Plants that feed assembly lines from a store still push dollies of totes by hand. They need a small driverless tow vehicle with a signal mast that pulls two rows of dollies along tape already on the floor. Many stations are dead ends, so it must work equally well in both directions and take its train at either end. One person couples each row alone. People walk beside the train, so the body must stay low and well inside the load's width. The vehicle must show people ahead that it is coming, and offer a control panel to someone standing.

The maker builds in-plant vehicles from sheet metal, 200 of this one a year, and sells through dealers. They must change a drive wheel or the battery from the sides with hand tools, leaving mast and top in place. The maker can pay for one hard mould.

| Need | Target or limit |
|---|---|
| Train | 300 kg; 190 N steady, 350 N starting; one row may run alone at half that |
| Strength | 350 N snatch at one coupling |
| Speed | at least 0.65 m/s |
| Energy | 24 V, 120 W mean, 8 h a charge; loaded running a third of the time |
| Length with no train coupled | 950 mm |
| Body width; height without mast and couplings | 540 mm; 300 mm |
| Signal light | above 1,100 mm; top under 1,500 mm |
| Mass | 120 kg |
| Floor | dry indoor concrete, steps to 8 mm |
| Dollies | 12 mm crosswise tow rods, 130 mm high, rows 600 mm apart, swing ±55° |
| Guidance | 30 mm magnetic tape, 13.56 MHz floor tags |
| Safety | ISO 3691-4; stops within 0.8 m |
| Handling | 100 N sideways at 900 mm without tipping; a hand's 200 N on the body |
| Built cost | 9,000 dollars |

# The design

## What the train asks of the floor

Starting takes 350 N, and only tyre grip can supply it. One row alone is the harder case for a wheel: 175 N, pulling 300 mm off centre. With wheels 404 mm apart, the near one must give 175/2 + 175 × 300/404 = 217 N.

A snatch of 350 N at one coupling is a strength case. It puts 350 × 0.3 = 105 N m sideways into the hitch.

## Two directions in one short body

| Choice | Alternative | Why it loses |
|---|---|---|
| Two driven wheels in the middle, four castors | One driven, steered wheel and two trailing ones | With a third of the 120 kg limit, 390 N, on the driven wheel, 350 N needs a friction of 0.9 |
| Drive wheels on springs | Drive wheels fixed to the frame | An 8 mm step under one end's castors lifts the middle 4 mm, and the wheels leave the floor |
| Right-angle reducers, motors lying lengthwise | Straight units across the body | At 540 mm width there are 145 mm inboard of each wheel carrier. Motor, brake and encoder take 128, leaving 17 for the gears |
| Drawbars that fold onto the deck | Fixed drawbars at both ends | They reach 509 mm from the middle each way: 1,018 mm against 950 |
| Scanners inside the ends | Scanners on the deck | 262 + 95 = 357 mm, over the 300 limit |

Both ends get the same cover shape, scanner, bumper, tape sensor and drawbar. The battery stands behind the axle. An 8 mm steel electrics plate ahead of it, 5.8 kg, balances part of its 10.5 kg.

## Grip from springs, not ballast

Each wheel's carrier slides ±10 mm on two 16 mm rods. Four springs press with 149 N each. With about 160 N of drive-unit weight, the two wheels carry some 760 N, or 380 each.

The reduction is settled from both sides. On 150 mm wheels at 3,000 rpm, 40:1 gives only 0.59 m/s, and 25:1 gives only 181 N a wheel. 32:1 gives 0.74 m/s and 227 N.

| Link | Needed | Available |
|---|---|---|
| Motor and reducer | 217 N at the tyre | 0.64 × 32 × 0.85 = 17 N m; 17/0.075 = 227 N |
| Reducer output | 34 N m peak | 45 N m |
| Tyre grip | 217/380 = 0.57 | about 0.7 on a dry floor, to be tested |
| Outer wheel bearing, 6204, weight and pull | √(380² + 217²) × 69/26 = 1.2 kN | about 12.7 kN dynamic |
| Each ball bush, from the wheel's overhang | 380 × 55/(2 × 49) = 213 N; about 370 N with the drive's pull | 774 N |
| Drawbar lock pin | 350 × 165/25.2 = 2.3 kN | 28 kN |

Threaded spring seats shift load between drive wheels and castors.

## A drawbar that folds by hand

A 20 mm thick aluminium tongue turns on a 12 mm pin. An 8 mm ball lock pin holds it when swung out. A snatch may bend the hinge pin to 240 MPa, near the yield of soft 303 stainless, so this pin is turned from quenched and tempered C45, which yields above 400 MPa. The 40 × 20 mm cross bar carries two posts 600 mm apart, each with a steel hook on a vertical pivot.

Swung out, the hook's mouth is centred 133 mm above the floor and is 44 mm high. A 12 mm tow rod at 130 mm therefore has 19 mm above it and 13 mm below. The mouth opens toward the dolly, so each row is rolled in and pinned by itself.

Two 8 mm dowels, 22 mm apart, take the snatch between tongue and bar: 105/0.022 = 4.8 kN each, 95 MPa in shear. Their holes are reamed through both pieces together, which makes tongue and bar a numbered pair.

The tongue's weakest section is at the inner screws. The low pull bends it by 350 × 185 mm = 65 N m, 35 MPa; the sideways moment adds 28 MPa. That is 63 MPa in 6061-T6.

## Seeing and being seen

Each scanner looks through an open slot, 316 × 20 mm, with blue light above it. Its plane starts 190 mm high and falls 3°, to about 134 mm at the end of a 1 m stop field. Flatter objects are left to the safety edges, which reach round the corners. From 0.74 m/s the brakes need some 0.27 m after contact, and the edge is 31 mm deep, so this hazard stays open: the plane or the speed must come down.

The mast is a 48.3 × 3.2 mm tube carrying the console, its screen about 950 mm up and tilted 45° for someone standing, and, above it, the lamp. The tag reader sits on acetal over a 150 mm floor window, which keeps steel plate 30 mm away from it.

## One hard mould

The cost aim and 200 a year favour folded sheet. The only hard mould goes to the console shell, with its bosses and rounded face. Both end covers come from one vacuum-forming tool, so that tool makes 400 skins a year.

| Pieces | Material | Process and what it asks |
|---|---|---|
| Floor, rails, bulkheads, castor shelves | S235, 4 and 5 mm | laser, bend; tabs locate them for welding |
| Bridge, hitch beams, electrics plate | S235, 8 mm | laser, drilled in a jig |
| Side panels; deck | DC01, 1.5 mm; stainless 304, 2 mm | laser; panels bent once |
| End covers | ABS | vacuum formed; 1.5° draft |
| Light panels, corner windows | acrylic | laser; windows bent hot |
| Carriers, hinge blocks, tongues, clevises | 6061-T6 | milled |
| Cross bars; posts | 6061-T6; 6063-T6 profile | sawn, drilled |
| Hooks; wheel shafts | C45 | milled; turned and ground |
| Drawbars' hinge pins | C45, quenched and tempered | turned |
| Mast foot; tube | S235 | turned; sawn and bored; welded together |
| Console shell | ABS | injection moulded |

Motors, reducers, brakes, bearings, ball bushes, wheels, castors, battery, drivers, scanners, safety relay, safety edges, switches and lamp are bought.

## Leads that stay clear of the doors

All leads that pass the battery run above it, so both side doors stay free. The battery's power and charging plugs are keyed differently. Each motor has slack for its suspension travel. The mast cable has a plug at its lower end that passes the deck's 20 mm grommet hole.

## Building it and getting back in

1. Weld and coat the frame; add castors, bumpers, sensors and scanners.
2. Lower in the drive units, pass the rods through, then fit springs and seats.
3. Slide in the battery; fit wheels, electrics, bridge and beams.
4. Lay the deck, fit hinge blocks, close panels and covers.
5. Bolt on mast and console, then pin on the drawbars.

For service the side panels come off. Before a hand goes beneath, the jacked vehicle is set down on two hardwood blocks, each 400 × 80 mm and 100 mm high, which must come with it but aren't in the model yet. They lie crosswise under the floor plate, one ahead of the drive wheels and one behind. A wheel leaves sideways once its sill and end screw are out. The battery slides out to the left on its tray once its two plugs and four strap screws are out.

## Check against the brief

| Target | Verdict |
|---|---|
| 300 kg train | Torque met: 453 N rated from both wheels. One row's start asks 217 N of a wheel, which gives 227 N rated and 34/0.075 = 453 N for seconds. Grip, and whether the front castors stay down, to be tested |
| 350 N snatch | To be tested before release. By calculation the tongue's 63 MPa, about 160 at the holes' edges, stays under its yield of 240, the dowels' 95 MPa under soft steel's shear strength of about 240, and the hinge pin may reach 240 MPa in bending, against a yield above 400 MPa |
| Speed | Met: 0.74 m/s |
| 8 h at 120 W | Missed on these figures. 24 V × 40 Ah = 960 Wh is exactly 8 h, with no reserve. Electronics, lights and lifted brakes take up to 72 W; traction, 190 × 0.74/0.85 for a third of the time, takes 55 W before motor losses, so a full 8 h is doubtful: 127 W asks for 1,016 Wh (see the end) |
| Length | Met: 860 mm with both drawbars folded |
| Body width, height | Met: 494 mm over the safety edges; 288 mm over the drawbars' rest pads |
| Signal light | Met: lens from 1,220 to 1,355 mm |
| Mass | Met: 90 kg budget; the pieces add up nearer 102 kg, to be weighed |
| 8 mm steps | ±10 mm travel covers them; castor climbing to be tested. Missed when starting against one: at 190 N the drive wheels need a friction of (190 × 0.89 + 760 × 0.45)/(760 × 0.89 − 190 × 0.45), about 0.86, above 0.7. Larger wheels are needed, or the buyer must keep stops off steps, which is still to be asked |
| Dollies | Met: 600 mm apart, ±65° against ±55°, rods at 130 mm in a mouth from 111 to 155 mm |
| Tape and tags | Sensors fit; reading to be tested |
| ISO 3691-4; 0.8 m stop | Open for objects under the scanners' plane, which the edges can't yet guard at full speed. The rest to be tested; 0.74²/(2 × 0.45) + 0.10 for delay = 0.71 m. Performance levels to be worked out |
| 100 N sideways | Met by calculation: 90 N m against 883 × 0.125 = 110 N m with castors turned inward; it rocks on its springs first |
| 200 N hand load | About 70 MPa in the plate behind the cover, against a yield near 160; the crown beyond that plate to be tested, and the 2 mm acrylic above the slot to be worked out |
| Side service | Open until the blocks are in the model; wheel and battery leave sideways as drawn, and a wheel's two sill screws are reached from under the floor's edge |
| Cost | Not costed; folded sheet, the shared cover tool and one mould serve it, but a priced parts list must show 9,000 dollars before release |

The castors carry only what the springs leave. Just after a reversal the rear pair stands only 265 mm from the axle. At 90 kg that is 120 N, or 32 N m about the axle, and a full starting pull of 350 × 0.133 = 47 N m would lift the front pair. At 102 kg it is about 64 N m, less what the vehicle's own acceleration takes, so full starts must be tested. Under (760 + 47/0.265)/9.81 = 96 kg it needs ballast. This is why the electrics plate is heavy steel. Softer spring settings would help the castors but cost grip.

## Still to be done

Choose a battery above 40 Ah, its size worked out with motor losses and a reserve. It adds mass and needs a larger bay. The model that follows doesn't have it yet, and this holds up its release. So do the snatch test, the guarding of objects under the scanners' plane, starts against a step, the service blocks and the priced parts list, which are all still to be settled.

design.py (build123d, millimetres) builds the pieces and their assembly, and ends with product, the parts list, where each made piece names the folder of its shop programs. Its other words: bodies: what moves as one, the first standing still; joins: how the copies of a body hold; joints: a tree, each at 0 in the pose drawn; stops: copies that meet at the end of a range; couples: gears, screws, belts and cables; rolls: how it runs on the floor; springs: their two ends; cables: drawn only; order: each copy with the way it comes from, and how far; show: about six seconds of the product at work; along: threaded on before the wire is fixed; carries: the load of its use; yearly: how many are made in a year; spec: the ratings, loads, sizes and flows of such a product; drives: what moves each axis; unit: two parts of one bought reducer or screw; tolerances: datums, sizes and fits that matter, by piece. Part 1 of 4:

FILE: design.py
"""Two-way towing AGV: tape guided, two sprung drive wheels, a flip-over drawbar at each end, a mast with console and lamp."""
import functools
import math

from build123d import *


# ---------------------------------------------------------------- body: x forward, y left, z up
NOSE_X = 405  # end face of a cover
SEAM_X = 310  # side panels and deck meet the covers here
DECK_Z = 262
SKIRT_Z = 30
DECK_T = 2
DECK_HALF = 227.5
PANEL_T, PANEL_R = 1.5, 4.5
SEAM_GAP = 0.5
PANEL_SCREW_X, PANEL_SCREW_Z, PANEL_TOP_SCREW_Z, PANEL_HOLE = 282, 50, 227, 5
FINGER_SLOT, FINGER_Z = (56, 18), 225
INLET_X, INLET_Z, INLET_PLATE = 228, 191, (85, 83)
INLET_BODY, INLET_DEEP, INLET_HOLES = 48, 32, 64
COVER_HALF, COVER_CORNER = 242, 70
COVER_DEEP = NOSE_X - SEAM_X
COVER_WALL, COVER_DRAFT = 2.6, 1.5  # what a 4 mm sheet thins to
CROWN_HIGH, CROWN_NOSE, CROWN_SIDE, CROWN_FALL = 18, 20, 12, 2  # the rounded top edge, and the top's slope in degrees
BAND_LOW, BAND_HIGH, BAND_T, BAND_RAMP = 173, 239, 2, 3.8
BAND_Z = (BAND_LOW + BAND_HIGH) / 2
LIGHT_HALF = 167  # the blue panel ends here and the black corner windows begin
LIGHT_OPENING, OPENING_R = (316, 56), 8
SCAN_SLOT, SCAN_SLOT_Z = (316, 20), 188
NOTCH_X, NOTCH_Z = 338, 75  # room for the bumper
COVER_SCREW_X, COVER_SCREW_Z = 320, (45, 131)
COVER_PAD = (11, 4.5, 1.5)  # rubber under each screw, squeezed by a quarter
SWITCH_X, SWITCH_Y, BUTTON_Y = 342, 165, (-75, -25, 25, 75)
SWITCH_HOLE = 22.3  # IEC 60947-5-1 panel hole
BUTTON_COLLAR, STOP_COLLAR, ISOLATOR_COLLAR, COLLAR_GAP = 25, 30, 36, 1.5
SWITCH_PLATE_X, SWITCH_PLATE_HALF, SWITCH_PLATE_T, SWITCH_PLATE_GAP = (290, 308, 318, 364), 190, 3, 0.8  # foot, both bends and edge
SWITCH_SCREW_X, SWITCH_SCREW_Y = 298, (-170, -60, 60, 170)
CLEAR = {3: 3.4, 4: 4.5, 5: 5.5, 6: 6.6, 8: 9}  # ISO 273 medium
PITCH = {3: 0.5, 4: 0.7, 5: 0.8, 6: 1, 8: 1.25}  # ISO 261 coarse
SINK = {4: 9, 5: 11.2, 6: 13.5}  # countersinks for ISO 10642
LEAD = 0.5  # lead-in chamfers

# ---------------------------------------------------------------- frame
PLATE, PLATE_R = 4, 4
FLOOR_Z, FLOOR_T, FLOOR_HALF_X = 27, 5, 223  # thick enough for countersunk heads, so that its underside is smooth
FLOOR_TOP = FLOOR_Z + FLOOR_T
RAIL_Y, RAIL_FLANGE = 238, 32  # outer face, top flange
RAIL_IN = RAIL_Y - PLATE
RAIL_X, EAR_X, EAR_TOP = 308, 326, 165
BEAM_T = 8
BEAM_Z = DECK_Z - DECK_T - BEAM_T
BULKHEAD_X, BULKHEAD_TOP = 216, 134
TAB, TAB_OUT, TAB_PLAY = 40, 3.5, 0.2
FLOOR_TAB_Y, BULKHEAD_TAB_Z, SHELF_TAB_X = 170, 68, 275
BRIDGE_HALF, BEAM_X, BEAM_WIDE = 98, 266, 80
BEAM_SCREW_Y, BRIDGE_SCREW_PITCH, BEAM_SCREW_PITCH, FLANGE_HOLE = 217, 140, 50, 7.5  # the wide holes take up the welded frame's error
WELL_L, WELL_Y = 146, 173
DOOR_X, DOOR_TOP, DOOR_R = (-209, 84), 220, 8  # behind a side panel: for battery, wheel and spring seats
SERVICE_DOOR, SERVICE_AT = (166, 84), (187, 188)  # for the electrics
LEVER_DOOR, LEVER_AT = (72, 64), (168, 82)  # for a hand on the brake's lever
MOTOR_DOOR, MOTOR_DOOR_Y, HATCH_SCREW_Y = (80, 66), 87, 137
SILL_X, SILL_TOP, SILL_IN, SILL_SCREWS = (-12, 120), 62, 204, ((90, 216), (110, 216))
APRON_X, APRON_HALF, APRON_LOW, SHELF_CORNER_Y = 395, 165, 36, 179
PILLAR_X, PILLAR_Y, PILLAR_H, FUSE_Y = (240, 305), 197, 30, -100
VOICE_X, VOICE_PORT, VOICE_HOLES = 256, 50, 56
SHELF_CABLE, GROMMET_HOLE = (335, -76), 20

# ---------------------------------------------------------------- castors
CASTOR_X, CASTOR_Y = 295, 155
CASTOR_H, CASTOR_D, CASTOR_W, CASTOR_TRAIL = 100, 75, 25, 30
CASTOR_PLATE, CASTOR_HOLES, CASTOR_T = (77, 67), (61.5, 51.5), 2.5
CASTOR_RACE, CASTOR_RACE_H, CASTOR_HUB = 50, 9, 32
SHELF_TOP = CASTOR_H + PLATE

# ---------------------------------------------------------------- drive units
WHEEL_D, WHEEL_W, WHEEL_Y = 150, 50, 202
AXLE_Z = WHEEL_D / 2
HUB_D, HUB_RIM_BORE, HUB_WEB, HUB_BOSS_D, HUB_L = 126, 110, (11, 25), 45, 36
WHEEL_SPACER = (27, 20.2)  # between hub and bearing; it touches the inner ring only
SHAFT_D, SHAFT_COLLAR, SHAFT_START = 20, 26, 70
SEAT_D, SLIP_D, SEAT_RUN = 20.01, 19.98, 1  # k5 under the bearings, g6 in hub and reducer
KEY, KEY_L, KEY_SHAFT, KEY_HUB = 6, 28, 3.5, 2.8  # DIN 6885 A
BEARING_D, BEARING_W, BEARING_RING = 47, 14, 28.6  # 6204
CLIP_GROOVE, CLIP_SLOT, CLIP_T = 49.5, 1.85, 1.75  # DIN 472 for a 47 bore
CARRIER_L, CARRIER_W, CARRIER_LOW, CARRIER_HIGH = 156, 50, 30, 62
CARRIER_LIP, PILOT_D, BEARING_GAP = 4, 40, 12
ROD_X, ROD_Y, ROD_D, ROD_CLEAR = 58, 147, 16, 17  # ground shafting, h6
ROD_THREAD_D, ROD_RELIEF, ROD_RELIEF_D, FINE = 12, 2.5, 9.7, 1.5
ROD_L = BEAM_Z - FLOOR_TOP
SET_HOLE, SET_POCKET_D, FLOOR_POCKET, BRIDGE_POCKET = 7, 16, 2, 3.5  # one rod of each pair floats 0.5 each way, and is clamped where its bushes put it
FLANGED_HEAD = (13.6, 1)  # ISO 7380-2, M6
BUSH_D, BUSH_L, BUSH_GAP, BUSH_LIP, BUSH_SPACER_BORE = 28, 37, 12, 3, 24  # linear ball bush LM16UU in an H7 bore
TRAVEL = 10
STOP_D, STOP_BORE, STOP_T = 24, 16.2, 3
STOP_PLATE, THIN_NUT = (24, 13, 2.5), (18, 6)  # ISO 7089 and ISO 4035, M12
SPRING_WIRE, SPRING_OD, SPRING_COILS, SPRING_FREE, SPRING_FITTED = 3, 35, 10, 123, 64  # 2.5 N/mm, 149 N as fitted: the drive wheels carry three quarters of the weight
SPRING_GUIDE_D, CUP_D, CUP_STEP, CUP_PLAY = 27, 36, 3, 0.1
SEAT_FLATS, SEAT_FLANGE_T, SEAT_SLEEVE = 36, 8, 12
RATIO, GEAR_SIZE, GEAR_BACK, GEAR_NOSE, GEAR_HOLES = 32, 62, 36, 75, 48
MOTOR_SIZE, MOTOR_L, MOTOR_FLANGE, MOTOR_SPIGOT, MOTOR_PCD, MOTOR_SHAFT, MOTOR_TAIL = 60, 85, 8, 50, 70, 14, 8  # 60 mm servo flange
TAIL_PLAY = 0.03  # the motor's tail is so much under the bores of brake and encoder, across and at its flat
BRAKE_D, BRAKE_L, BRAKE_PCD = 56, 29, 48
LEVER_RING, LEVER_Z, LEVER_REACH, LEVER_W, LEVER_SWING = (62, 53, 4), 10, 110, 8, 20
ENCODER_D, ENCODER_L, ENCODER_HOLES, ENCODER_DISC_D = 40, 14, 32, 24
HUB_SCREW_Z, HUB_SCREW_L, HUB_SCREW_WAY = 6.5, 8, 4  # the encoder hub's M3 set screw, and the hole for it in the case
GEAR_TAP, SHAFT_TAP, ROD_TAP = 11, 20, 16  # depths of blind threads
END_WASHER = (23, 8.4, 4)  # DIN 6340
CARRIER_IN = ROD_Y - CARRIER_W / 2
CARRIER_TOP = AXLE_Z + CARRIER_HIGH
GEAR_Y = CARRIER_IN - GEAR_SIZE / 2
BEARING_Y = (CARRIER_IN + CARRIER_LIP, CARRIER_IN + CARRIER_LIP + BEARING_W + BEARING_GAP)
CLIP_Y = BEARING_Y[1] + BEARING_W
WHEEL_IN = WHEEL_Y - WHEEL_W / 2
HUB_END = WHEEL_IN + HUB_L
SHAFT_END = HUB_END - 0.5  # the end washer bears on the hub
KEY_Y = (GEAR_Y, WHEEL_IN + HUB_L / 2)
BUSH_Z = AXLE_Z - CARRIER_LOW + BUSH_LIP
SPRING_Z = CARRIER_TOP + CUP_STEP
STOP_Z = SPRING_Z + CUP_STEP + TRAVEL  # the bump stop stands on the rod's shoulder, whatever the preload
ROD_SHOULDER = STOP_Z + STOP_T - FLOOR_TOP
SEAT_Z = SPRING_Z + SPRING_FITTED

# ---------------------------------------------------------------- bumpers and sensors
BUMPER_X, BUMPER_H = 430, 44
BUMPER_Z = SKIRT_Z + BUMPER_H / 2
BUMPER_RAIL_T, BUMPER_RAIL_H, BUMPER_RAIL_Y, BUMPER_RAIL_R = 4, 38, 216, 38
BUMPER_DEEP = BUMPER_X - APRON_X - BUMPER_RAIL_T
BUMPER_JOG_X, BUMPER_JOG_R, BUMPER_TAIL_X, BUMPER_SCREW_X = 336, 8, 290, 299  # its tails are screwed to the side rails
BUMPER_STUD_Y, BUMPER_CABLE_Z = (-150, 0, 150), 60
CHANNEL, CHANNEL_BACK, CHANNEL_WALL, CHANNEL_MOUTH, END_CAP = (12, 32), 7, 2, 18, 2  # the C-rail that holds the safety edge by its foot
CHANNEL_SCREW_X, CHANNEL_SCREW_Y = 348, (-130, -45, 45, 130)  # in both tails and along the front
SHEET, SHEET_R = 2, 2  # inner brackets
TAPE_SENSOR, TAPE_X, TAPE_Z, TAPE_HOLES = (30, 165, 25), 320, 30, 100
TAPE_BRACKET_W, TAPE_FLANGE, TAPE_SCREW_X, STRAP_SCREW_Z = 130, 28, 302, 72
EARTH_Y = 36  # the antistatic straps drag on bare floor, one each side of the guide tape
TAG_SIZE, TAG_H, TAG_HOLES, TAG_BODY, TAG_X = 90, 20, 76, 62, 20
TAG_OPENING, TAG_SPACER, TAG_SPACER_T, TAG_SPACER_HOLES = 150, (186, 116), 4, (168, 90)  # no steel within 30 of the reader
WEB_X, WEB_HALF, WEB_TOP, WEB_FOOT, WEB_SCREW = 366, 152, 250, 20, (377, 110)
ARCH_HALF, ARCH_TOP = 66, 222  # the light bracket stands astride the scanner
SCANNER, SCANNER_BODY, SCANNER_HOOD, SCANNER_CAP, SCANNER_HOLES = (80, 80, 95), 50, (58, 72), (76, 10), (48, 52)
SCAN_X, SCAN_Z, SCAN_HIGH = 359, 190, 67  # the mirror's middle, and its height over the scanner's base
SCAN_TILT = 3  # the plane falls to 134 at the end of the stop field, and meets the floor 3.6 m ahead
STAND_X, STAND_HALF, STAND_FOOT, STAND_LEG, STAND_HOLES = (326, 386), 42, 62, 12, (40, 108)
LIGHT_BOARD_Z, LED_COUNT, LED_PITCH = 230, 18, 18  # the row of LEDs lies 4 lower
LIGHT_BOARD, LIGHT_HOLES, LIGHT_PLUG, LIGHT_HOLE_DROP = (324, 24), (-144, 0, 144), (108, -5), 5
BOARD_T, STANDOFF_H = 1.6, 20

# ---------------------------------------------------------------- battery and electrics
BATTERY, BATTERY_X = (120, 330, 170), -144
LOOP, LOOP_T, LOOP_X = (20, 140, 10), 2, 41  # carrying loops, one each side of the strap
PLUG_L, PLUG_IN, PLUG_X, PLUG_Z, PLUG_KEY = 38, 12, 42, 135, 4  # in the pack's left end
POWER_PLUG, CHARGING_PLUG = (16, 32, 14), (22, 24, 10)  # width, height and pitch of the contacts: neither enters the other's socket
CONTACT_D, CONTACT_L, CONTACT_GRIP = 4.5, 10, 0.04  # the pack's sprung bullet contacts are so much over the plug's sleeves
BATTERY_Z = FLOOR_TOP + SHEET
TRAY_HALF, TRAY_H, STRAP_W, STRAP_HOLES, BATTERY_PLAY = 200, 25, 44, (22, 372), 1
HANDLE_Y, HANDLE_H, HANDLE_SLOT, HANDLE_BAR = 222, 70, (96, 30), 14
FOAM, FOAM_GAP = (40, 300, 3), 2  # under the strap, squeezed by a third
PLATE_X, PLATE_HALF, PLATE_T = (88, 313), 205, 8  # of steel: ahead of the axle, it balances the battery behind it
PLATE_TOP = BULKHEAD_TOP + PLATE_T
DRIVER, DRIVER_X, DRIVER_Y, DRIVER_HOLES = (76, 118, 34), 134, 80, 109
DIN_X, DIN_Y, DIN_L, DIN_W, DIN_H, DIN_HOLES = 266, 120, 84, 35, 7.5, 60  # EN 60715 TH35
RELAY, RELAY_AT = (101, 68, 120), (274, 79)  # base unit 45 and speed monitor 23 wide; on the rear shelf, where it has 20 free under the beam
CONTACTOR, CONTACTOR_Y = (82, 36, 64), 97
TERMINALS, TERMINALS_Y = (56, 40, 44), 141
FUSE_HOLDER, VOICE, RADIO_CASE, EAR_PITCH, EAR_T = (84, 30, 32), (68, 68, 35), (84, 36, 28), 65, 4
PRECHARGE, MAST_SOCKET, SIDE_UNIT_Y, SIDE_UNIT_HOLES = (56, 28, 16), (56, 28, 24), 163, 44  # beside the drivers
CONTROLLER, CONTROLLER_AT = (100, 140), (262, -84)
CONTROLLER_HOLES = [(x, y) for x in (-33, 33) for y in (-50, 0, 50)]  # beside the plugs
SOCKETS = {  # plugs on the controller board
    "drivers": (-43, 45), "tag": (-43, 27), "left brake": (-43, 11), "right brake": (-43, -5), "rear tape": (-43, -21), "rear scanner": (-43, -37),
    "front tape": (43, 45), "front light": (43, 29), "front scanner": (43, 13), "voice": (43, -5), "rear light": (43, -39),
    "supply": (-15, 62), "safety": (14, 62), "mast": (-16, -62), "buttons": (18, -62)}

# ---------------------------------------------------------------- drawbars
HINGE_X, HINGE_Z, TONGUE_REACH = 255, 298, 175
BLOCK_IN, BLOCK_OUT, BLOCK_W, BLOCK_UP, BLOCK_CHAMFER = 20, 40, 60, 24, 4  # about the hinge
BLOCK_FOOT_W, BLOCK_FOOT_T, BLOCK_HOLES, BLOCK_SLOT, BLOCK_BED_X = 96, 8, (40, 78), 40, 15
BED_R = 8.5  # left by the cutter
BLOCK_DOWN = HINGE_Z - DECK_Z
BLOCK_MID = (BLOCK_OUT - BLOCK_IN) / 2
TONGUE_W, TONGUE_T, TONGUE_BOSS, TONGUE_HEEL, TONGUE_ROOT, TONGUE_TAPER = 39.6, 20, 12, 24, 30, 52  # 35 MPa across the inner screws at the starting pull
LOCK_AT, LOCK_D, LOCK_KNOB, LOCK_OUT = (21, 14), 8, 28, 60
LOCK_HOLE = 8.1
PIN_D, PIN_RUN_D, PIN_HEAD, PIN_HEAD_T, PIN_GROOVE, PIN_SLOT, PIN_TIP = 12, 11.96, 18, 3, 9, 1.15, 3  # DIN 6799 groove
PIN_END_PLAY = 0.2
PIN_BUSH_D, PIN_BUSH_L, BUSH_PRESS = 14, 15, 0.04  # a wrapped bush is so much over its seat
PIN_BUSH_DEEP = PIN_BUSH_L + LEAD
PROFILE, PROFILE_CORE, PROFILE_SLOT, PROFILE_LIP = 20, 4.2, 6, 1.8  # 20 x 40 T-slot profile, slot 6
BAR_L, POST_Y, POST_L, POST_TAP = 646, 300, 185, 18
BAR_HOLES, DOWEL_D, DOWEL_L = (24, 22), 8, 32  # the dowels stand between the rows of screws and take a pull on one hook, 105 N m
DOWEL_SEAT = 7.98  # the m6 dowels are pressed into the tongue, and the cross bar is pushed onto them
CLEVIS_W, CLEVIS_JAW, CLEVIS_WEB, CLEVIS_PIN = 24, 10, 9, 22  # the pin stands this far from the post
CLEVIS_H = 80
HOOK_H, HOOK_BACK, HOOK_NOSE_W, HOOK_L, HOOK_SWING = 59.4, 12.5, 16, 37, 60  # with both drawbars folded, the noses stand 2 apart
HOOK_MOUTH, HOOK_FLARE, HOOK_THROAT_X, HOOK_THROAT = 44, 3, 11.5, 14  # a 12 mm tow rod has 2 of play along the pull and 16 up and down
HITCH_PIN_X, HITCH_PIN_GRIP, HITCH_PIN_HEAD = HOOK_THROAT_X + HOOK_THROAT + LOCK_D / 2, 60, 16
HOOK_FLAT = 6  # the flats beside the round back meet the clevis at the end of the swing
PAD, PAD_CORNER, PAD_X, PAD_Y, PAD_SEAT, PAD_POCKET_D = (26, 24), 3, 86, 180, 10, 10
PAD_H = BLOCK_DOWN - PROFILE / 2

# ---------------------------------------------------------------- mast
FOOT_D, FOOT_T, FOOT_H, FOOT_CONE, FOOT_COLLAR, FOOT_CONE_H, FOOT_PCD = 100, 8, 48, 67, 60, 20, 83
FOOT_FLOOR = 6
MAST_D, MAST_WALL, MAST_TOP = 48.3, 3.2, 940  # EN 10219 tube: 0.5 each way on the diameter, a tenth on the wall
SOCKET_D = 49  # takes the largest tube; it stands on the socket's floor and is welded in a jig
CAP_SEAT_D, CAP_PLUG_D = 43.2, 43.1  # the tube's top is bored over its largest raw bore
MAST_LOW = DECK_Z + FOOT_FLOOR
CABLE_Z, CABLE_TURN, CABLE_HOLE, DECK_CABLE = 281, 210, 14, (-200, -36)
CABLE_BUSH, PORT_BUSH, PORT_BUSH_IN = (14.6, 10, 12), (18.6, 14, 26), 19  # rubber, 0.6 over their holes
CAP_FLANGE, CAP_CHAMFER, CAP_PLUG, CAP_THREAD = 6, 2, 36, 21
CAP_SEAT_L = CAP_PLUG + 1
STEM_D, STEM_WALL, STEM_PITCH, STEM_IN, STEM_THREAD, STEM_NUT = 18, 4, 1, 18, 31, (27, 9)
LAMP_NECK_Z, LAMP_Z, LENS_Z, LAMP_TOP, LAMP_D, LAMP_NECK_D, LAMP_SOCKET = 1164, 1186, 1220, 1355, 64, 28, 20
LENS_SPIGOT_D, LENS_SPIGOT = 58, 6
STEM_LOW = MAST_TOP + CAP_FLANGE - STEM_IN
STEM_L = LAMP_NECK_Z + STEM_IN - STEM_LOW
CONSOLE, CONSOLE_BOW, CONSOLE_R, CONSOLE_EDGE = (264, 200, 64), (10, 5), 22, 6
CONSOLE_Y, CONSOLE_Z, CONSOLE_TILT = 85, 904, 45  # middle of its back
CONSOLE_WALL, CONSOLE_DRAFT, BACK_T, BACK_HOLES = 3, 1.5, 3, (204, 150)
BOSS_D, BOSS_DRAFT, SCREEN_BOSS, SPACER_L, ROOT_R, INSERT_D, INSERT_L = 11, 0.6, 10, 45, 1, 6, 8
FACE_IN = CONSOLE[2] - CONSOLE_WALL
SCREEN, SCREEN_V, SCREEN_DEEP, SCREEN_HOLES = (160, 96), 2, 20, (176, 80)
CONSOLE_STOP, CONSOLE_START = (42, -72), (-64, -72)
ARM_T, ARM_SPAN, ARM_FOOT, ARM_ROOT_Z, ARM_SCREW_Z, ARM_HOLES, ARM_CABLE_V = 3, (0, 76), 32, (890, 928), (912, 930), (90, 56), 34
ARM_MID = sum(ARM_SPAN) / 2
MAST_PORT_D = 18
RADIO_U, AERIAL, AERIAL_AT = 104, (8, 28), (15, -8)  # inside the plastic shell, clear of the steel body

UP, DOWN = (Align.CENTER, Align.CENTER, Align.MIN), (Align.CENTER, Align.CENTER, Align.MAX)
X, Y, Z = Vector(1, 0, 0), Vector(0, 1, 0), Vector(0, 0, 1)


# ================================================================ small tools
def tan(degrees):
    return math.tan(math.radians(degrees))


def polar(radius, degrees):
    return radius * math.cos(math.radians(degrees)), radius * math.sin(math.radians(degrees))


def grid(size, centre=(0, 0)):
    """The four corners of a hole pattern."""
    return [(centre[0] + i * size[0] / 2, centre[1] + j * size[1] / 2) for i in (-1, 1) for j in (-1, 1)]


def at(point, way):
    """A place whose z axis points that way."""
    return Plane(point, z_dir=way).location


def folded(points, t, r):
    """Section of a bent sheet: one face runs through the points, the metal lies to their left; r is the inner radius, or one for each bend."""
    line = [Vector(*p) for p in points]
    ways = [(b - a).normalized() for a, b in zip(line, line[1:])]
    lefts = [Vector(-w.Y, w.X) for w in (ways[0], *ways, ways[-1])]
    other = [p + (a + b) * (t / (1 + a.dot(b))) for p, a, b in zip(line, lefts, lefts[1:])]
    with BuildSketch(mode=Mode.PRIVATE) as section:
        with BuildLine():
            Polyline(*line, *other[::-1], close=True)
        make_face()
        for k, radius in enumerate(r if isinstance(r, list) else [r] * (len(line) - 2), 1):
            outer, inner = (line[k], other[k]) if ways[k - 1].cross(ways[k]).Z > 0 else (other[k], line[k])
            fillet(section.vertices().sort_by_distance(outer)[0], radius + t)
            fillet(section.vertices().sort_by_distance(inner)[0], radius)
    return section.sketch


def turned(points):
    """Half section (radius, z) of a round piece, ready to revolve about z."""
    with BuildSketch(Plane.XZ, mode=Mode.PRIVATE) as half:
        with BuildLine():
            Polyline(*points, close=True)
        make_face()
    return half.sketch


def drilled(places, d, depth, point=False):
    """Holes from each place down its z axis; with point, they end in a 140 degree cone."""
    with BuildPart(mode=Mode.PRIVATE) as tool:
        revolve(turned([(0, 0), (0, -depth - point * d / 2 * tan(20)), (d / 2, -depth), (d / 2, 0)]), Axis.Z)
    return [place * tool.part for place in places]


def tapped(places, d, depth):
    """Blind threads: major diameter to depth, then the tap drill three pitches further."""
    pitch = PITCH[d]
    core, floor = (d - pitch) / 2, depth + 3 * pitch
    with BuildPart(mode=Mode.PRIVATE) as tool:
        revolve(turned([(0, 0), (0, -floor - core * tan(20)), (core, -floor), (core, -depth), (d / 2, -depth), (d / 2, 0)]), Axis.Z)
    return [place * tool.part for place in places]


def countersunk(places, d, wall):
    """Through holes for countersunk screws."""
    clear, sink = CLEAR[d] / 2, SINK[d] / 2
    with BuildPart(mode=Mode.PRIVATE) as tool:
        revolve(turned([(0, 0), (0, -wall), (clear, -wall), (clear, clear - sink), (sink, 0)]), Axis.Z)
    return [place * tool.part for place in places]


def lead_ins(places, d):
    """Chamfers at the mouths of bores."""
    with BuildPart(mode=Mode.PRIVATE) as tool:
        revolve(turned([(0, 0), (0, -d / 2 - LEAD), (d / 2 + LEAD, 0)]), Axis.Z)
    return [place * tool.part for place in places]


# ================================================================ frame
FIXED_RODS, SET_RODS = [[(k * side * ROD_X, side * ROD_Y) for side in (1, -1)] for k in (-1, 1)]
STRAP_SPOTS = grid(STRAP_HOLES, (BATTERY_X, 0))
TAG_SPOTS = grid((TAG_HOLES, TAG_HOLES))
TAG_SPACER_SPOTS = grid(TAG_SPACER_HOLES, (TAG_X, 0))
BRIDGE_SPOTS = grid((BRIDGE_SCREW_PITCH, 2 * BEAM_SCREW_Y))
BEAM_SPOTS = grid((BEAM_SCREW_PITCH, 2 * BEAM_SCREW_Y))
BLOCK_SPOTS = grid(BLOCK_HOLES, (BLOCK_MID, 0))
FOOT_SPOTS = [polar(FOOT_PCD / 2, 90 * k) for k in range(4)]
PAD_SPOTS = grid((2 * PAD_X, 2 * PAD_Y))
FLANGE_HOLE_X = [x for x, y in BRIDGE_SPOTS if y > 0] + [end * BEAM_X + x for end in (-1, 1) for x, y in BEAM_SPOTS if y > 0]
COVER_SPOTS = [(end * COVER_SCREW_X, z) for end in (1, -1) for z in COVER_SCREW_Z]
PILLAR_SPOTS = [(x, side * PILLAR_Y) for side in (-1, 1) for x in PILLAR_X]
EAR_SPOTS = [(k * EAR_PITCH / 2, 0) for k in (-1, 1)]
FUSE_SPOTS = [(sum(PILLAR_X) / 2 + x, FUSE_Y) for x, y in EAR_SPOTS]
VOICE_SPOTS = grid((VOICE_HOLES, VOICE_HOLES), (VOICE_X, 0))
TAPE_SPOTS = [(TAPE_SCREW_X, side * TAPE_HOLES / 2) for side in (-1, 1)]
RELAY_SPOTS = [(RELAY_AT[0], RELAY_AT[1] + k * DIN_HOLES / 2) for k in (-1, 1)]
STAND_SPOTS = grid(STAND_HOLES, (sum(STAND_X) / 2, 0))
WEB_SPOTS = [(WEB_SCREW[0], side * WEB_SCREW[1]) for side in (-1, 1)]
SILL_SPOTS = [(side * x, side * y) for side in (1, -1) for x, y in SILL_SCREWS]
HATCH_SPOTS = [(y, FLOOR_TOP + MOTOR_DOOR[1] / 2) for y in (-HATCH_SCREW_Y, 0, HATCH_SCREW_Y)]
SWITCH_SCREW_SPOTS = [(SWITCH_SCREW_X, y) for y in SWITCH_SCREW_Y]
CASTOR_SPOTS = [spot for side in (-1, 1) for spot in grid(CASTOR_HOLES, (CASTOR_X, side * CASTOR_Y))]


def panel_spots(side):
    """x and z of a side panel's screws; the left panel has its finger slot in place of the top middle one."""
    return [(x, z) for z in (PANEL_SCREW_Z, PANEL_TOP_SCREW_Z) for x in (-PANEL_SCREW_X, 0, PANEL_SCREW_X) if side < 0 or (x, z) != (0, PANEL_TOP_SCREW_Z)]


def under_floor(spots, z=0):
    return [at((x, y, z), -Z) for x, y in spots]


def tail_screws(y, side):
    """Where the bumper rails' tails are screwed to a side rail whose outer face lies on y."""
    return [at((end * BUMPER_SCREW_X, y, BUMPER_Z), Y * side) for end in (1, -1)]


def make_floor_plate():
    with BuildPart() as floor:
        with BuildSketch():
            RectangleRounded(2 * FLOOR_HALF_X, 2 * RAIL_Y, 2)
            with GridLocations(0, 2 * RAIL_Y, 1, 2):  # open to the side, so that a wheel slides off its shaft
                RectangleRounded(WELL_L, 2 * (RAIL_Y - WELL_Y), 5, mode=Mode.SUBTRACT)
            with Locations((TAG_X, 0)):
                RectangleRounded(TAG_OPENING, TAG_OPENING, 10, mode=Mode.SUBTRACT)
            with GridLocations(2 * BULKHEAD_X, 2 * FLOOR_TAB_Y, 2, 2):
                Rectangle(PLATE + TAB_PLAY, TAB + TAB_PLAY, mode=Mode.SUBTRACT)
            with Locations(*STRAP_SPOTS, *TAG_SPACER_SPOTS):
                Circle(4 / 2, mode=Mode.SUBTRACT)
        extrude(amount=FLOOR_T)
        for spots, d in ((FIXED_RODS, 6), (SILL_SPOTS, 4)):
            add(countersunk(under_floor(spots), d, FLOOR_T), mode=Mode.SUBTRACT)
        with Locations(*under_floor(SET_RODS)):
            CounterBoreHole(SET_HOLE / 2, SET_POCKET_D / 2, FLOOR_POCKET)
    return floor.part


def side_rail(side):
    """Outer face on y = 0, the top flange bent toward the middle of the vehicle."""
    section = [(0, FLOOR_TOP), (0, BEAM_Z), (-side * RAIL_FLANGE, BEAM_Z)][::side]
    with BuildPart() as rail:
        extrude(Plane.YZ * folded(section, PLATE, PLATE_R), EAR_X, both=True)
        with Locations(*[(end * (RAIL_X + EAR_X) / 2, 0, EAR_TOP) for end in (-1, 1)]):
            Box(EAR_X - RAIL_X, 2 * RAIL_FLANGE, BEAM_Z, align=UP, mode=Mode.SUBTRACT)
        with BuildSketch(Plane.XZ):
            with Locations((-BULKHEAD_X, BULKHEAD_TAB_Z), (BULKHEAD_X, BULKHEAD_TAB_Z)):
                Rectangle(PLATE + TAB_PLAY, TAB + TAB_PLAY)
            with Locations((-SHELF_TAB_X, CASTOR_H + PLATE / 2), (SHELF_TAB_X, CASTOR_H + PLATE / 2)):
                Rectangle(TAB + TAB_PLAY, PLATE + TAB_PLAY)
            with Locations((sum(DOOR_X) / 2, 0)):
                RectangleRounded(DOOR_X[1] - DOOR_X[0], 2 * DOOR_TOP, DOOR_R)
            for size, centre in ((SERVICE_DOOR, SERVICE_AT), (LEVER_DOOR, LEVER_AT)):
                with Locations(centre):
                    RectangleRounded(*size, DOOR_R)
            with Locations(*panel_spots(side), *COVER_SPOTS):
                Circle(4 / 2)
            if side > 0:
                with Locations((0, FLOOR_TOP)):  # room for the sill
                    RectangleRounded(2 * (SILL_X[1] + 2), 2 * (SILL_TOP + 2 - FLOOR_TOP), 4)
                with Locations((0, FINGER_Z - 4)):
                    SlotOverall(FINGER_SLOT[0] + 10, FINGER_SLOT[1] + 10)
        extrude(amount=PLATE, both=True, mode=Mode.SUBTRACT)
        add(drilled([Pos(x, side * (BEAM_SCREW_Y - RAIL_Y), BEAM_Z) for x in FLANGE_HOLE_X], FLANGE_HOLE, PLATE), mode=Mode.SUBTRACT)
        add(countersunk(tail_screws(0, side), 5, PLATE), mode=Mode.SUBTRACT)
    return rail.part


def make_left_rail():
    return side_rail(1)


def make_right_rail():
    return side_rail(-1)


def make_sill():
    """Reaches from one side to the middle of the wheel's opening and takes the side panel's middle screw; it comes off with the wheel."""
    with BuildPart() as sill:
        extrude(Plane.YZ.offset(SILL_X[0]) * folded([(SILL_IN, FLOOR_TOP), (RAIL_Y, FLOOR_TOP), (RAIL_Y, SILL_TOP)], PLATE, PLATE_R), SILL_X[1] - SILL_X[0], dir=X)
        with Locations((0, RAIL_Y, FLOOR_TOP)):
            Box(WHEEL_D + 10, 2 * RAIL_Y, PLATE + PLATE_R + 2, align=UP, mode=Mode.SUBTRACT)
        add(drilled([at((0, RAIL_Y, PANEL_SCREW_Z), Y), *[Pos(x, y, FLOOR_TOP + PLATE) for x, y in SILL_SCREWS]], 4, PLATE), mode=Mode.SUBTRACT)
    return sill.part


def make_bulkhead():
    with BuildPart() as bulkhead:
        with BuildSketch(Plane.YZ) as outline:
            with Locations((0, FLOOR_TOP)):
                Rectangle(2 * RAIL_IN, BULKHEAD_TOP - FLOOR_TOP, align=(Align.CENTER, Align.MIN))
            chamfer(outline.vertices().group_by(Axis.Y)[0], 8)  # clears the floor's weld bead
            with Locations((-FLOOR_TAB_Y, FLOOR_TOP), (FLOOR_TAB_Y, FLOOR_TOP)):
                Rectangle(TAB, 2 * TAB_OUT)
            with Locations((-RAIL_IN, BULKHEAD_TAB_Z), (RAIL_IN, BULKHEAD_TAB_Z)):
                Rectangle(2 * TAB_OUT, TAB)
            with Locations((-MOTOR_DOOR_Y, FLOOR_TOP), (MOTOR_DOOR_Y, FLOOR_TOP)):  # at the front, a motor comes out here when its wheel hangs down
                RectangleRounded(MOTOR_DOOR[0], 2 * MOTOR_DOOR[1], 5, mode=Mode.SUBTRACT)
            with Locations(*HATCH_SPOTS):
                Circle(4 / 2, mode=Mode.SUBTRACT)
        extrude(amount=PLATE / 2, both=True)
    return bulkhead.part


def make_hatch():
    """Shuts a bulkhead's openings against what the castors throw up."""
    with BuildPart() as hatch:
        with BuildSketch(Plane.YZ):
            with Locations(HATCH_SPOTS[1]):
                RectangleRounded(2 * (HATCH_SCREW_Y + 10), MOTOR_DOOR[1], 3)
            with Locations(*HATCH_SPOTS):
                Circle(CLEAR[4] / 2, mode=Mode.SUBTRACT)
        extrude(amount=SHEET)
    return hatch.part


def make_castor_shelf():
    start, bend = BULKHEAD_X + PLATE / 2, APRON_X - PLATE - PLATE_R
    half = [(start, RAIL_IN), (EAR_X, RAIL_IN), (bend - 6, SHELF_CORNER_Y), (bend - 6, APRON_HALF), (APRON_X, APRON_HALF)]
    with BuildPart() as shelf:
        extrude(Plane.XZ * folded([(APRON_X, APRON_LOW), (APRON_X, SHELF_TOP), (start, SHELF_TOP)], PLATE, PLATE_R), RAIL_Y, both=True)
        with BuildSketch():
            Polygon(*[(x, -y) for x, y in half], *half[::-1], align=None)
            with Locations((SHELF_TAB_X, -RAIL_IN), (SHELF_TAB_X, RAIL_IN)):
                Rectangle(TAB, 2 * TAB_OUT)
            for spots, d in ((CASTOR_SPOTS, CLEAR[8]), (PILLAR_SPOTS + FUSE_SPOTS + RELAY_SPOTS + TAPE_SPOTS + STAND_SPOTS + WEB_SPOTS + VOICE_SPOTS, 4),
                             ([(VOICE_X, 0)], VOICE_PORT), ([SHELF_CABLE], GROMMET_HOLE)):
                with Locations(*spots):
                    Circle(d / 2, mode=Mode.SUBTRACT)
        extrude(amount=SHELF_TOP, mode=Mode.INTERSECT)
        add(drilled([at((APRON_X, y, BUMPER_Z), X) for y in BUMPER_STUD_Y], CLEAR[5], PLATE), mode=Mode.SUBTRACT)
        add(drilled([at((APRON_X, SHELF_CABLE[1], BUMPER_CABLE_Z), X)], CABLE_HOLE, PLATE), mode=Mode.SUBTRACT)
    return shelf.part


def top_member(length, sunk, taps):
    """An 8 mm plate across the rails, under the deck."""
    with BuildPart() as member:
        with BuildSketch():
            RectangleRounded(length, 2 * RAIL_IN, 5)
            for spots, d in taps:
                with Locations(*spots):
                    Circle(d / 2, mode=Mode.SUBTRACT)
        extrude(amount=BEAM_T)
        add(countersunk([Pos(x, y, BEAM_T) for x, y in sunk], 6, BEAM_T), mode=Mode.SUBTRACT)
    return member.part


def make_mast_bridge():
    with BuildPart() as bridge:
        add(top_member(2 * BRIDGE_HALF, BRIDGE_SPOTS + FIXED_RODS, [(FOOT_SPOTS, 8), (PAD_SPOTS, 5)]))
        with Locations(*[(x, y, BEAM_T) for x, y in SET_RODS]):
            CounterBoreHole(SET_HOLE / 2, SET_POCKET_D / 2, BRIDGE_POCKET)
    return bridge.part


def make_hitch_beam():
    return top_member(BEAM_WIDE, BEAM_SPOTS, [([(x + HINGE_X - BEAM_X, y) for x, y in BLOCK_SPOTS], 8), ([(x - BEAM_X, y) for x, y in SWITCH_SCREW_SPOTS], 5)])


# ================================================================ shell
def make_deck():
    blocks = [(end * (HINGE_X + x), y) for end in (-1, 1) for x, y in BLOCK_SPOTS]
    with BuildPart() as deck:
        with BuildSketch():
            RectangleRounded(2 * (SEAM_X - SEAM_GAP), 2 * DECK_HALF, 2)
            for spots, d in ((blocks + FOOT_SPOTS, CLEAR[8]), (PAD_SPOTS, CLEAR[5]), ([DECK_CABLE], GROMMET_HOLE)):
                with Locations(*spots):
                    Circle(d / 2, mode=Mode.SUBTRACT)
        extrude(amount=DECK_T)
    return deck.part


def side_panel(side):
    """Inner face on y = 0; the top edge turns in to meet the deck."""
    section = [(side * PANEL_T, SKIRT_Z), (side * PANEL_T, DECK_Z), (side * (DECK_HALF + SEAM_GAP - RAIL_Y), DECK_Z)][::side]
    with BuildPart() as panel:
        extrude(Plane.YZ * folded(section, PANEL_T, PANEL_R), SEAM_X - SEAM_GAP, both=True)
        with BuildSketch(Plane.XZ):
            with Locations(*panel_spots(side)):
                Circle(PANEL_HOLE / 2)
            if side > 0:
                with Locations((0, FINGER_Z)):
                    SlotOverall(*FINGER_SLOT)
            else:
                with Locations((INLET_X, INLET_Z)):
                    RectangleRounded(INLET_BODY + 1, INLET_BODY + 1, 3)
                    with GridLocations(INLET_HOLES, INLET_HOLES, 2, 2):
                        Circle(CLEAR[4] / 2)
        extrude(amount=PANEL_T, both=True, mode=Mode.SUBTRACT)
    return panel.part


def make_left_panel():
    return side_panel(1)


def make_right_panel():
    return side_panel(-1)


def cover_plan(z, nose_in, side_in, fall=0.0):
    """Outline of an end cover at height z, drawn in by so much at the nose and at the sides; x = 0 is the seam."""
    half, nose, past = COVER_HALF - side_in, COVER_DEEP - nose_in, -20
    edge = [(x, half - x * tan(COVER_DRAFT)) for x in (past, nose)]
    with BuildSketch(Plane.XY.offset(z).rotated((0, fall, 0)), mode=Mode.PRIVATE) as plan:
        Polygon(*[(x, -y) for x, y in edge], *edge[::-1], align=None)
        fillet(plan.vertices().group_by(Axis.X)[-1], COVER_CORNER - (nose_in + side_in) / 2)
    return plan.sketch


@functools.cache
def cover_body(wall):
    """The cover's outside (wall 0) or the room in it: upright walls with a recess for the light band, and a rounded crown."""
    shift, shoulder = wall * math.tan(math.atan2(BAND_T, BAND_RAMP) / 2), DECK_Z - CROWN_HIGH
    low, high = BAND_LOW - SEAM_GAP - shift, BAND_HIGH + SEAM_GAP + shift
    rows = [(0, 0), (low - BAND_RAMP, 0), (low, BAND_T), (high, BAND_T), (high + BAND_RAMP, 0), (shoulder, 0)]
    with BuildPart(mode=Mode.PRIVATE) as body:
        loft([cover_plan(z, wall + sunk, wall + sunk) for z, sunk in rows], ruled=True)
        loft([cover_plan(shoulder + (CROWN_HIGH - wall) * s, CROWN_NOSE - (CROWN_NOSE - wall) * c, CROWN_SIDE - (CROWN_SIDE - wall) * c, CROWN_FALL * s)
              for c, s in (polar(1, angle) for angle in range(0, 91, 15))])
    return body.part


def on_cover(y):
    """A switch's place on the sloping top of a cover."""
    return Pos(SWITCH_X - SEAM_X, y, DECK_Z - (SWITCH_X - SEAM_X) * tan(CROWN_FALL)) * Rot(0, CROWN_FALL, 0)


def end_cover(switches):
    with BuildPart() as cover:
        add(cover_body(0))
        add(cover_body(COVER_WALL), mode=Mode.SUBTRACT)
        with BuildSketch(Plane.XZ):  # trimmed at the seam, the skirt and the bumper
            Polygon((0, SKIRT_Z), (NOTCH_X - SEAM_X, SKIRT_Z), (NOTCH_X - SEAM_X, NOTCH_Z), (NOSE_X, NOTCH_Z), (NOSE_X, HINGE_Z), (0, HINGE_Z), align=None)
        extrude(amount=NOSE_X, both=True, mode=Mode.INTERSECT)
        with BuildSketch(Plane.YZ.offset(COVER_DEEP)):  # behind the light panel
            with Locations((0, BAND_Z)):
                RectangleRounded(*LIGHT_OPENING, OPENING_R)
        extrude(amount=-COVER_DEEP / 2, mode=Mode.SUBTRACT)
        add(drilled([at((COVER_SCREW_X - SEAM_X, side * COVER_HALF, z), Y * side) for side in (-1, 1) for z in COVER_SCREW_Z], PANEL_HOLE, 4), mode=Mode.SUBTRACT)
        for y, d in switches:
            add(drilled([on_cover(y) * Pos(0, 0, 1)], d, 5), mode=Mode.SUBTRACT)
    return cover.part


SWITCH_SPOTS = (-SWITCH_Y, *BUTTON_Y, SWITCH_Y)
SWITCH_OPENINGS = [(y, collar + 2 * COLLAR_GAP) for y, collar in zip(SWITCH_SPOTS, (ISOLATOR_COLLAR, *[BUTTON_COLLAR] * len(BUTTON_Y), STOP_COLLAR))]
SWITCH_DROP = COVER_WALL + SWITCH_PLATE_GAP
ON_SWITCH_PLATE = [Pos(SEAM_X, 0) * on_cover(y) * Pos(0, 0, -SWITCH_DROP) for y in SWITCH_SPOTS]


def make_front_cover():
    return end_cover(())


def make_rear_cover():
    return end_cover(SWITCH_OPENINGS)


def make_switch_plate():
    """Backs a cover's top against a hand; at the rear it carries the switches, so that the cover lifts off without wires."""
    foot, low, high, edge = SWITCH_PLATE_X
    top = DECK_Z - SWITCH_DROP / math.cos(math.radians(CROWN_FALL))
    section = [*[(x, top - (x - SEAM_X) * tan(CROWN_FALL)) for x in (edge, high)], (low, BEAM_Z), (foot, BEAM_Z)]
    with BuildPart() as plate:
        extrude(Plane.XZ * folded(section, SWITCH_PLATE_T, SWITCH_PLATE_T), SWITCH_PLATE_HALF, both=True)
        add(drilled([Pos(x, y, BEAM_Z) for x, y in SWITCH_SCREW_SPOTS], CLEAR[5], SWITCH_PLATE_T), mode=Mode.SUBTRACT)
        add(drilled([place * Pos(0, 0, 1) for place in ON_SWITCH_PLATE], SWITCH_HOLE, SWITCH_PLATE_T + 2), mode=Mode.SUBTRACT)
    return plate.part


def make_light_panel():
    with BuildPart() as panel:
        with BuildSketch():
            RectangleRounded(2 * LIGHT_HALF, BAND_HIGH - BAND_LOW, 1)
            with Locations((0, SCAN_SLOT_Z - BAND_Z)):
                RectangleRounded(*SCAN_SLOT, OPENING_R, mode=Mode.SUBTRACT)
        extrude(amount=BAND_T)
    return panel.part


def make_corner_window():
    """Black acrylic that carries the band round a corner."""
    edge = [(x, COVER_HALF - x * tan(COVER_DRAFT)) for x in (COVER_DEEP, SEAM_GAP)]
    with BuildPart() as window:
        extrude(folded([(COVER_DEEP, LIGHT_HALF + SEAM_GAP), *edge], BAND_T, COVER_CORNER - BAND_T), (BAND_HIGH - BAND_LOW) / 2, both=True)
    return window.part


BUMPER_TAPS = [at((BUMPER_SCREW_X, side * RAIL_IN, 0), Y * side) for side in (1, -1)]
CHANNEL_TAPS = [at((CHANNEL_SCREW_X, side * BUMPER_RAIL_Y, 0), -Y * side) for side in (1, -1)] + [at((APRON_X + BUMPER_RAIL_T, y, 0), -X) for y in CHANNEL_SCREW_Y]
CHANNEL_SINKS = [tap * Pos(0, 0, BUMPER_RAIL_T) for tap in CHANNEL_TAPS]
EDGE_LEAD = at((APRON_X + BUMPER_RAIL_T, SHELF_CABLE[1], BUMPER_CABLE_Z - BUMPER_Z), -X)

def make_bumper_rail():
    face = APRON_X + BUMPER_RAIL_T
    half = [(face, BUMPER_RAIL_Y), (BUMPER_JOG_X, BUMPER_RAIL_Y), (BUMPER_JOG_X - (RAIL_IN - BUMPER_RAIL_Y), RAIL_IN), (BUMPER_TAIL_X, RAIL_IN)]
    radii = [BUMPER_RAIL_R, BUMPER_JOG_R, BUMPER_JOG_R]
    with BuildPart() as rail:
        extrude(folded([*[(x, -y) for x, y in half[::-1]], *half], BUMPER_RAIL_T, radii[::-1] + radii), BUMPER_RAIL_H / 2, both=True)
        add(drilled(BUMPER_TAPS, 5, BUMPER_RAIL_T), mode=Mode.SUBTRACT)
        add(drilled([at((face, y, 0), X) for y in BUMPER_STUD_Y], 5, BUMPER_RAIL_T), mode=Mode.SUBTRACT)
        add(drilled([EDGE_LEAD * Pos(0, 0, BUMPER_RAIL_T)], CABLE_HOLE, BUMPER_RAIL_T), mode=Mode.SUBTRACT)
        add(countersunk(CHANNEL_SINKS, 4, BUMPER_RAIL_T), mode=Mode.SUBTRACT)
    return rail.part


def round_the_nose(section, start):
    """A section (x outward from the bumper rail's face) swept from one tail to the other."""
    face = APRON_X + BUMPER_RAIL_T
    with BuildPart(mode=Mode.PRIVATE) as strip:
        with BuildLine() as path:
            FilletPolyline((start, -BUMPER_RAIL_Y), (face, -BUMPER_RAIL_Y), (face, BUMPER_RAIL_Y), (start, BUMPER_RAIL_Y), radius=BUMPER_RAIL_R + BUMPER_RAIL_T)
        sweep(Plane((start, -BUMPER_RAIL_Y), x_dir=-Y, z_dir=-X) * section, path.wire())
    return strip.part


def edge_channel():
    deep, high = CHANNEL
    from_back = (Align.MIN, Align.CENTER)
    with BuildSketch(mode=Mode.PRIVATE) as section:
        Rectangle(deep, high, align=from_back)
        with Locations((CHANNEL_BACK, 0)):
            Rectangle(deep - CHANNEL_BACK - CHANNEL_WALL, high - 2 * CHANNEL_WALL, align=from_back, mode=Mode.SUBTRACT)
            Rectangle(deep, CHANNEL_MOUTH, align=from_back, mode=Mode.SUBTRACT)
    return round_the_nose(section.sketch, NOTCH_X + 1 + END_CAP)


def make_edge_carrier():
    """The edge's own C-rail, which its maker bends to shape; it is screwed to the bumper rail from behind."""
    with BuildPart() as carrier:
        add(edge_channel())
        add(drilled(CHANNEL_TAPS, 4, CHANNEL_BACK) + drilled([EDGE_LEAD], 6, CHANNEL_BACK), mode=Mode.SUBTRACT)
    return carrier.part


def make_safety_edge():
    """Its corners and end caps are moulded, so it lies unstrained and switches all round; its T-foot is caught in the C-rail."""
    with BuildSketch(mode=Mode.PRIVATE) as section:
        Rectangle(BUMPER_DEEP, BUMPER_H, align=(Align.MIN, Align.CENTER))
        fillet(section.vertices().group_by(Axis.X)[-1], 12)
    with BuildPart() as edge:
        add(round_the_nose(section.sketch, NOTCH_X + 1))
        add(edge_channel(), mode=Mode.SUBTRACT)
    return edge.part


# ================================================================ brackets
ON_STAND = Pos(SCAN_X, 0, SCAN_Z) * Rot(0, SCAN_TILT, 0) * Pos(0, 0, -SCAN_HIGH)
SCANNER_TAPS = [at((x, y, 0), -Z) for x, y in grid(SCANNER_HOLES)]
LIGHT_SPOTS = [(y, -LIGHT_HOLE_DROP) for y in LIGHT_HOLES]
ON_WEB = Plane((WEB_X, 0, LIGHT_BOARD_Z), x_dir=-Y, z_dir=X).location


def make_light_bracket():
    """Holds the light board above the scanner's plane."""
    with BuildPart() as bracket:
        extrude(Plane.XZ * folded([(WEB_X - SHEET, WEB_TOP), (WEB_X - SHEET, SHELF_TOP), (WEB_X + WEB_FOOT, SHELF_TOP)], SHEET, SHEET_R), WEB_HALF, both=True)
        with BuildSketch(Plane.YZ.offset(WEB_X)):
            RectangleRounded(2 * ARCH_HALF, 2 * ARCH_TOP, 6)
        extrude(amount=WEB_FOOT, both=True, mode=Mode.SUBTRACT)
        add(drilled([Pos(x, y, SHELF_TOP + SHEET) for x, y in WEB_SPOTS], CLEAR[4], SHEET), mode=Mode.SUBTRACT)
        add(drilled([ON_WEB * Pos(*spot) for spot in LIGHT_SPOTS], CLEAR[3], SHEET), mode=Mode.SUBTRACT)
        add(drilled([ON_WEB * Pos(*LIGHT_PLUG)], GROMMET_HOLE, SHEET), mode=Mode.SUBTRACT)
    return bracket.part


def make_scanner_stand():
    """A hat section whose top slopes toward the nose; z = 0 is the floor."""
    inside, long = STAND_HALF - SHEET, STAND_X[1] - STAND_X[0]
    with BuildPart() as stand:
        extrude(ON_STAND * (Plane.YZ * folded([(STAND_HALF, -STAND_LEG), (STAND_HALF, 0), (-STAND_HALF, 0), (-STAND_HALF, -STAND_LEG)], SHEET, SHEET_R)), long, both=True)
        for side in (1, -1):
            foot = [(side * inside, SHELF_TOP + STAND_LEG), (side * inside, SHELF_TOP), (side * STAND_FOOT, SHELF_TOP)][::side]
            extrude(Plane.YZ.offset(SCAN_X) * folded(foot, SHEET, SHEET_R), long, both=True)
        with Locations((sum(STAND_X) / 2, 0)):
            Box(long, 2 * STAND_FOOT, SCAN_Z, align=UP, mode=Mode.INTERSECT)
        add(drilled([ON_STAND * Pos(*spot) for spot in grid(SCANNER_HOLES)], CLEAR[5], SHEET), mode=Mode.SUBTRACT)
        add(drilled([Pos(x, y, SHELF_TOP + SHEET) for x, y in STAND_SPOTS], CLEAR[4], SHEET), mode=Mode.SUBTRACT)
    return stand.part


TAPE_SCREW_Z = TAPE_Z + TAPE_SENSOR[2] / 2


def make_tape_bracket():
    with BuildPart() as bracket:
        extrude(Plane.XZ * folded([(TAPE_X, TAPE_Z + 1), (TAPE_X, CASTOR_H), (TAPE_X - TAPE_FLANGE, CASTOR_H)], SHEET, SHEET_R), TAPE_BRACKET_W / 2, both=True)
        add(drilled([Pos(x, y, CASTOR_H) for x, y in TAPE_SPOTS], CLEAR[4], SHEET), mode=Mode.SUBTRACT)
        with BuildSketch(Plane.YZ.offset(TAPE_X)):
            with Locations(*[(y, TAPE_SCREW_Z + 3) for x, y in TAPE_SPOTS]):  # the sensor's height is set in these slots
                SlotCenterToCenter(12, CLEAR[4], rotation=90)
            with Locations((EARTH_Y, STRAP_SCREW_Z)):
                Circle(CLEAR[4] / 2)
        extrude(amount=-SHEET, mode=Mode.SUBTRACT)
    return bracket.part


def make_tag_spacer():
    """Carries the tag reader over the floor's window."""
    with BuildPart() as spacer:
        with BuildSketch():
            RectangleRounded(*TAG_SPACER, 5)
            with Locations(*TAG_SPOTS, *grid(TAG_SPACER_HOLES)):
                Circle(CLEAR[4] / 2, mode=Mode.SUBTRACT)
        extrude(amount=TAG_SPACER_T)
    return spacer.part


def make_battery_tray():
    """Its left end is turned up as a handle."""
    half = BATTERY[0] / 2 + BATTERY_PLAY + SHEET
    with BuildPart() as tray:
        extrude(Plane.XZ * folded([(-half, TRAY_H), (-half, 0), (half, 0), (half, TRAY_H)], SHEET, SHEET_R), TRAY_HALF, both=True)
        extrude(Plane.YZ * folded([(TRAY_HALF, 0), (HANDLE_Y, 0), (HANDLE_Y, HANDLE_H)], SHEET, SHEET_R), BATTERY[0] / 2 - SHEET, both=True)
        fillet(tray.edges().filter_by(Axis.Y).group_by(Axis.Z)[-1], 6)
        with BuildSketch(Plane.XZ.offset(-HANDLE_Y)):
            with Locations((0, HANDLE_H - HANDLE_BAR - HANDLE_SLOT[1] / 2)):
                SlotOverall(*HANDLE_SLOT)
        extrude(amount=SHEET, mode=Mode.SUBTRACT)
        add(drilled([Pos(x, y, SHEET) for x, y in grid(STRAP_HOLES)], CLEAR[4], SHEET), mode=Mode.SUBTRACT)
    return tray.part


def make_battery_strap():
    half, high = BATTERY[1] / 2 + BATTERY_PLAY, BATTERY[2] + FOAM_GAP
    with BuildPart() as strap:
        extrude(Plane.YZ * folded([(-TRAY_HALF, 0), (-half, 0), (-half, high), (half, high), (half, 0), (TRAY_HALF, 0)], SHEET, SHEET_R), STRAP_W / 2, both=True)
        add(drilled([Pos(x, y, SHEET) for x, y in grid(STRAP_HOLES)], CLEAR[4], SHEET), mode=Mode.SUBTRACT)
    return strap.part


DRIVER_SPOTS = [(DRIVER_X, side * DRIVER_Y + k * DRIVER_HOLES / 2) for side in (1, -1) for k in (-1, 1)]
DIN_SPOTS = [(DIN_X, DIN_Y + k * DIN_HOLES / 2) for k in (-1, 1)]
SIDE_UNIT_EARS = [(k * SIDE_UNIT_HOLES / 2, 0) for k in (-1, 1)]
SIDE_UNIT_SPOTS = [(DRIVER_X + x, side * SIDE_UNIT_Y) for side in (1, -1) for x, y in SIDE_UNIT_EARS]
CONTROLLER_SPOTS = [(CONTROLLER_AT[0] + x, CONTROLLER_AT[1] + y) for x, y in CONTROLLER_HOLES]


def make_electrics_plate():
    """Also spreads the drivers' heat. Its screws are reached from the sides, and it slides out forward once cover, light bracket and scanner are off."""
    with BuildPart() as plate:
        with BuildSketch():
            with Locations((sum(PLATE_X) / 2, 0)):
                RectangleRounded(PLATE_X[1] - PLATE_X[0], 2 * PLATE_HALF, 5)
            for spots, d in ((PILLAR_SPOTS, CLEAR[4]), (DRIVER_SPOTS + SIDE_UNIT_SPOTS + DIN_SPOTS, 4), (CONTROLLER_SPOTS, 3)):
                with Locations(*spots):
                    Circle(d / 2, mode=Mode.SUBTRACT)
        extrude(amount=PLATE_T)
    return plate.part


def bare_board(size, holes):
    with BuildPart() as board:
        with BuildSketch():
            Rectangle(*size)
            with Locations(*holes):
                Circle(3.2 / 2, mode=Mode.SUBTRACT)
        extrude(amount=BOARD_T)
    return board.part


def make_controller_board():
    return bare_board(CONTROLLER, CONTROLLER_HOLES)


def make_light_board():
    return bare_board(LIGHT_BOARD, LIGHT_SPOTS)


# ================================================================ drive unit
GEAR_SPOTS = grid((GEAR_HOLES, GEAR_HOLES))


def make_carrier():
    """Origin on the axle, in the plane of the rods; +y is outboard."""
    face, r = CARRIER_W / 2, BEARING_D / 2
    groove = CLIP_Y - ROD_Y
    bore = [(0, -face), (PILOT_D / 2 + LEAD, -face), (PILOT_D / 2, LEAD - face), (PILOT_D / 2, CARRIER_LIP - face), (r, CARRIER_LIP - face), (r, groove),
            (CLIP_GROOVE / 2, groove), (CLIP_GROOVE / 2, groove + CLIP_SLOT), (r, groove + CLIP_SLOT), (r, face - LEAD), (r + LEAD, face), (0, face)]
    with BuildPart() as carrier:
        with BuildSketch(Plane.XY.offset(-CARRIER_LOW)):
            Rectangle(CARRIER_L, CARRIER_W)
        extrude(amount=CARRIER_LOW + CARRIER_HIGH)
        revolve(Rot(-90, 0, 0) * turned(bore), Axis.Y, mode=Mode.SUBTRACT)
        rods = [Pos(x, 0, CARRIER_HIGH) for x in (-ROD_X, ROD_X)]
        with Locations(*rods):
            CounterBoreHole(ROD_CLEAR / 2, BUSH_D / 2, CARRIER_TOP - BUSH_Z)
        add(lead_ins(rods, BUSH_D), mode=Mode.SUBTRACT)
        add(tapped([at((x, -face, z), -Y) for x, z in GEAR_SPOTS], 5, GEAR_TAP), mode=Mode.SUBTRACT)
    return carrier.part


def shaft_outline():
    """Radius and z of the wheel shaft, z measured from the middle of the vehicle."""
    slip, seat, collar = SLIP_D / 2, SEAT_D / 2, SHAFT_COLLAR / 2
    inner, outer = BEARING_Y[0] - SEAT_RUN, CLIP_Y - SEAT_RUN
    return [(slip - 1, SHAFT_START), (slip, SHAFT_START + 1), (slip, inner), (seat, inner), (seat, BEARING_Y[0] + BEARING_W), (collar, BEARING_Y[0] + BEARING_W),
            (collar, BEARING_Y[1]), (seat, BEARING_Y[1]), (seat, outer), (slip, outer), (slip, SHAFT_END - 1), (slip - 1, SHAFT_END)]


def make_wheel_shaft():
    with BuildPart() as shaft:
        revolve(turned([(0, SHAFT_START), *shaft_outline(), (0, SHAFT_END)]), Axis.Z)
        with BuildSketch(Plane.YZ.offset(SHAFT_D / 2 - KEY_SHAFT)):
            with Locations(*[(0, y) for y in KEY_Y]):
                SlotOverall(KEY_L, KEY, rotation=90)
        extrude(amount=KEY, mode=Mode.SUBTRACT)
        add(tapped([Pos(0, 0, SHAFT_END)], 8, SHAFT_TAP), mode=Mode.SUBTRACT)
    return shaft.part


def make_wheel_spacer():
    return ring(*WHEEL_SPACER, WHEEL_IN - CLIP_Y)
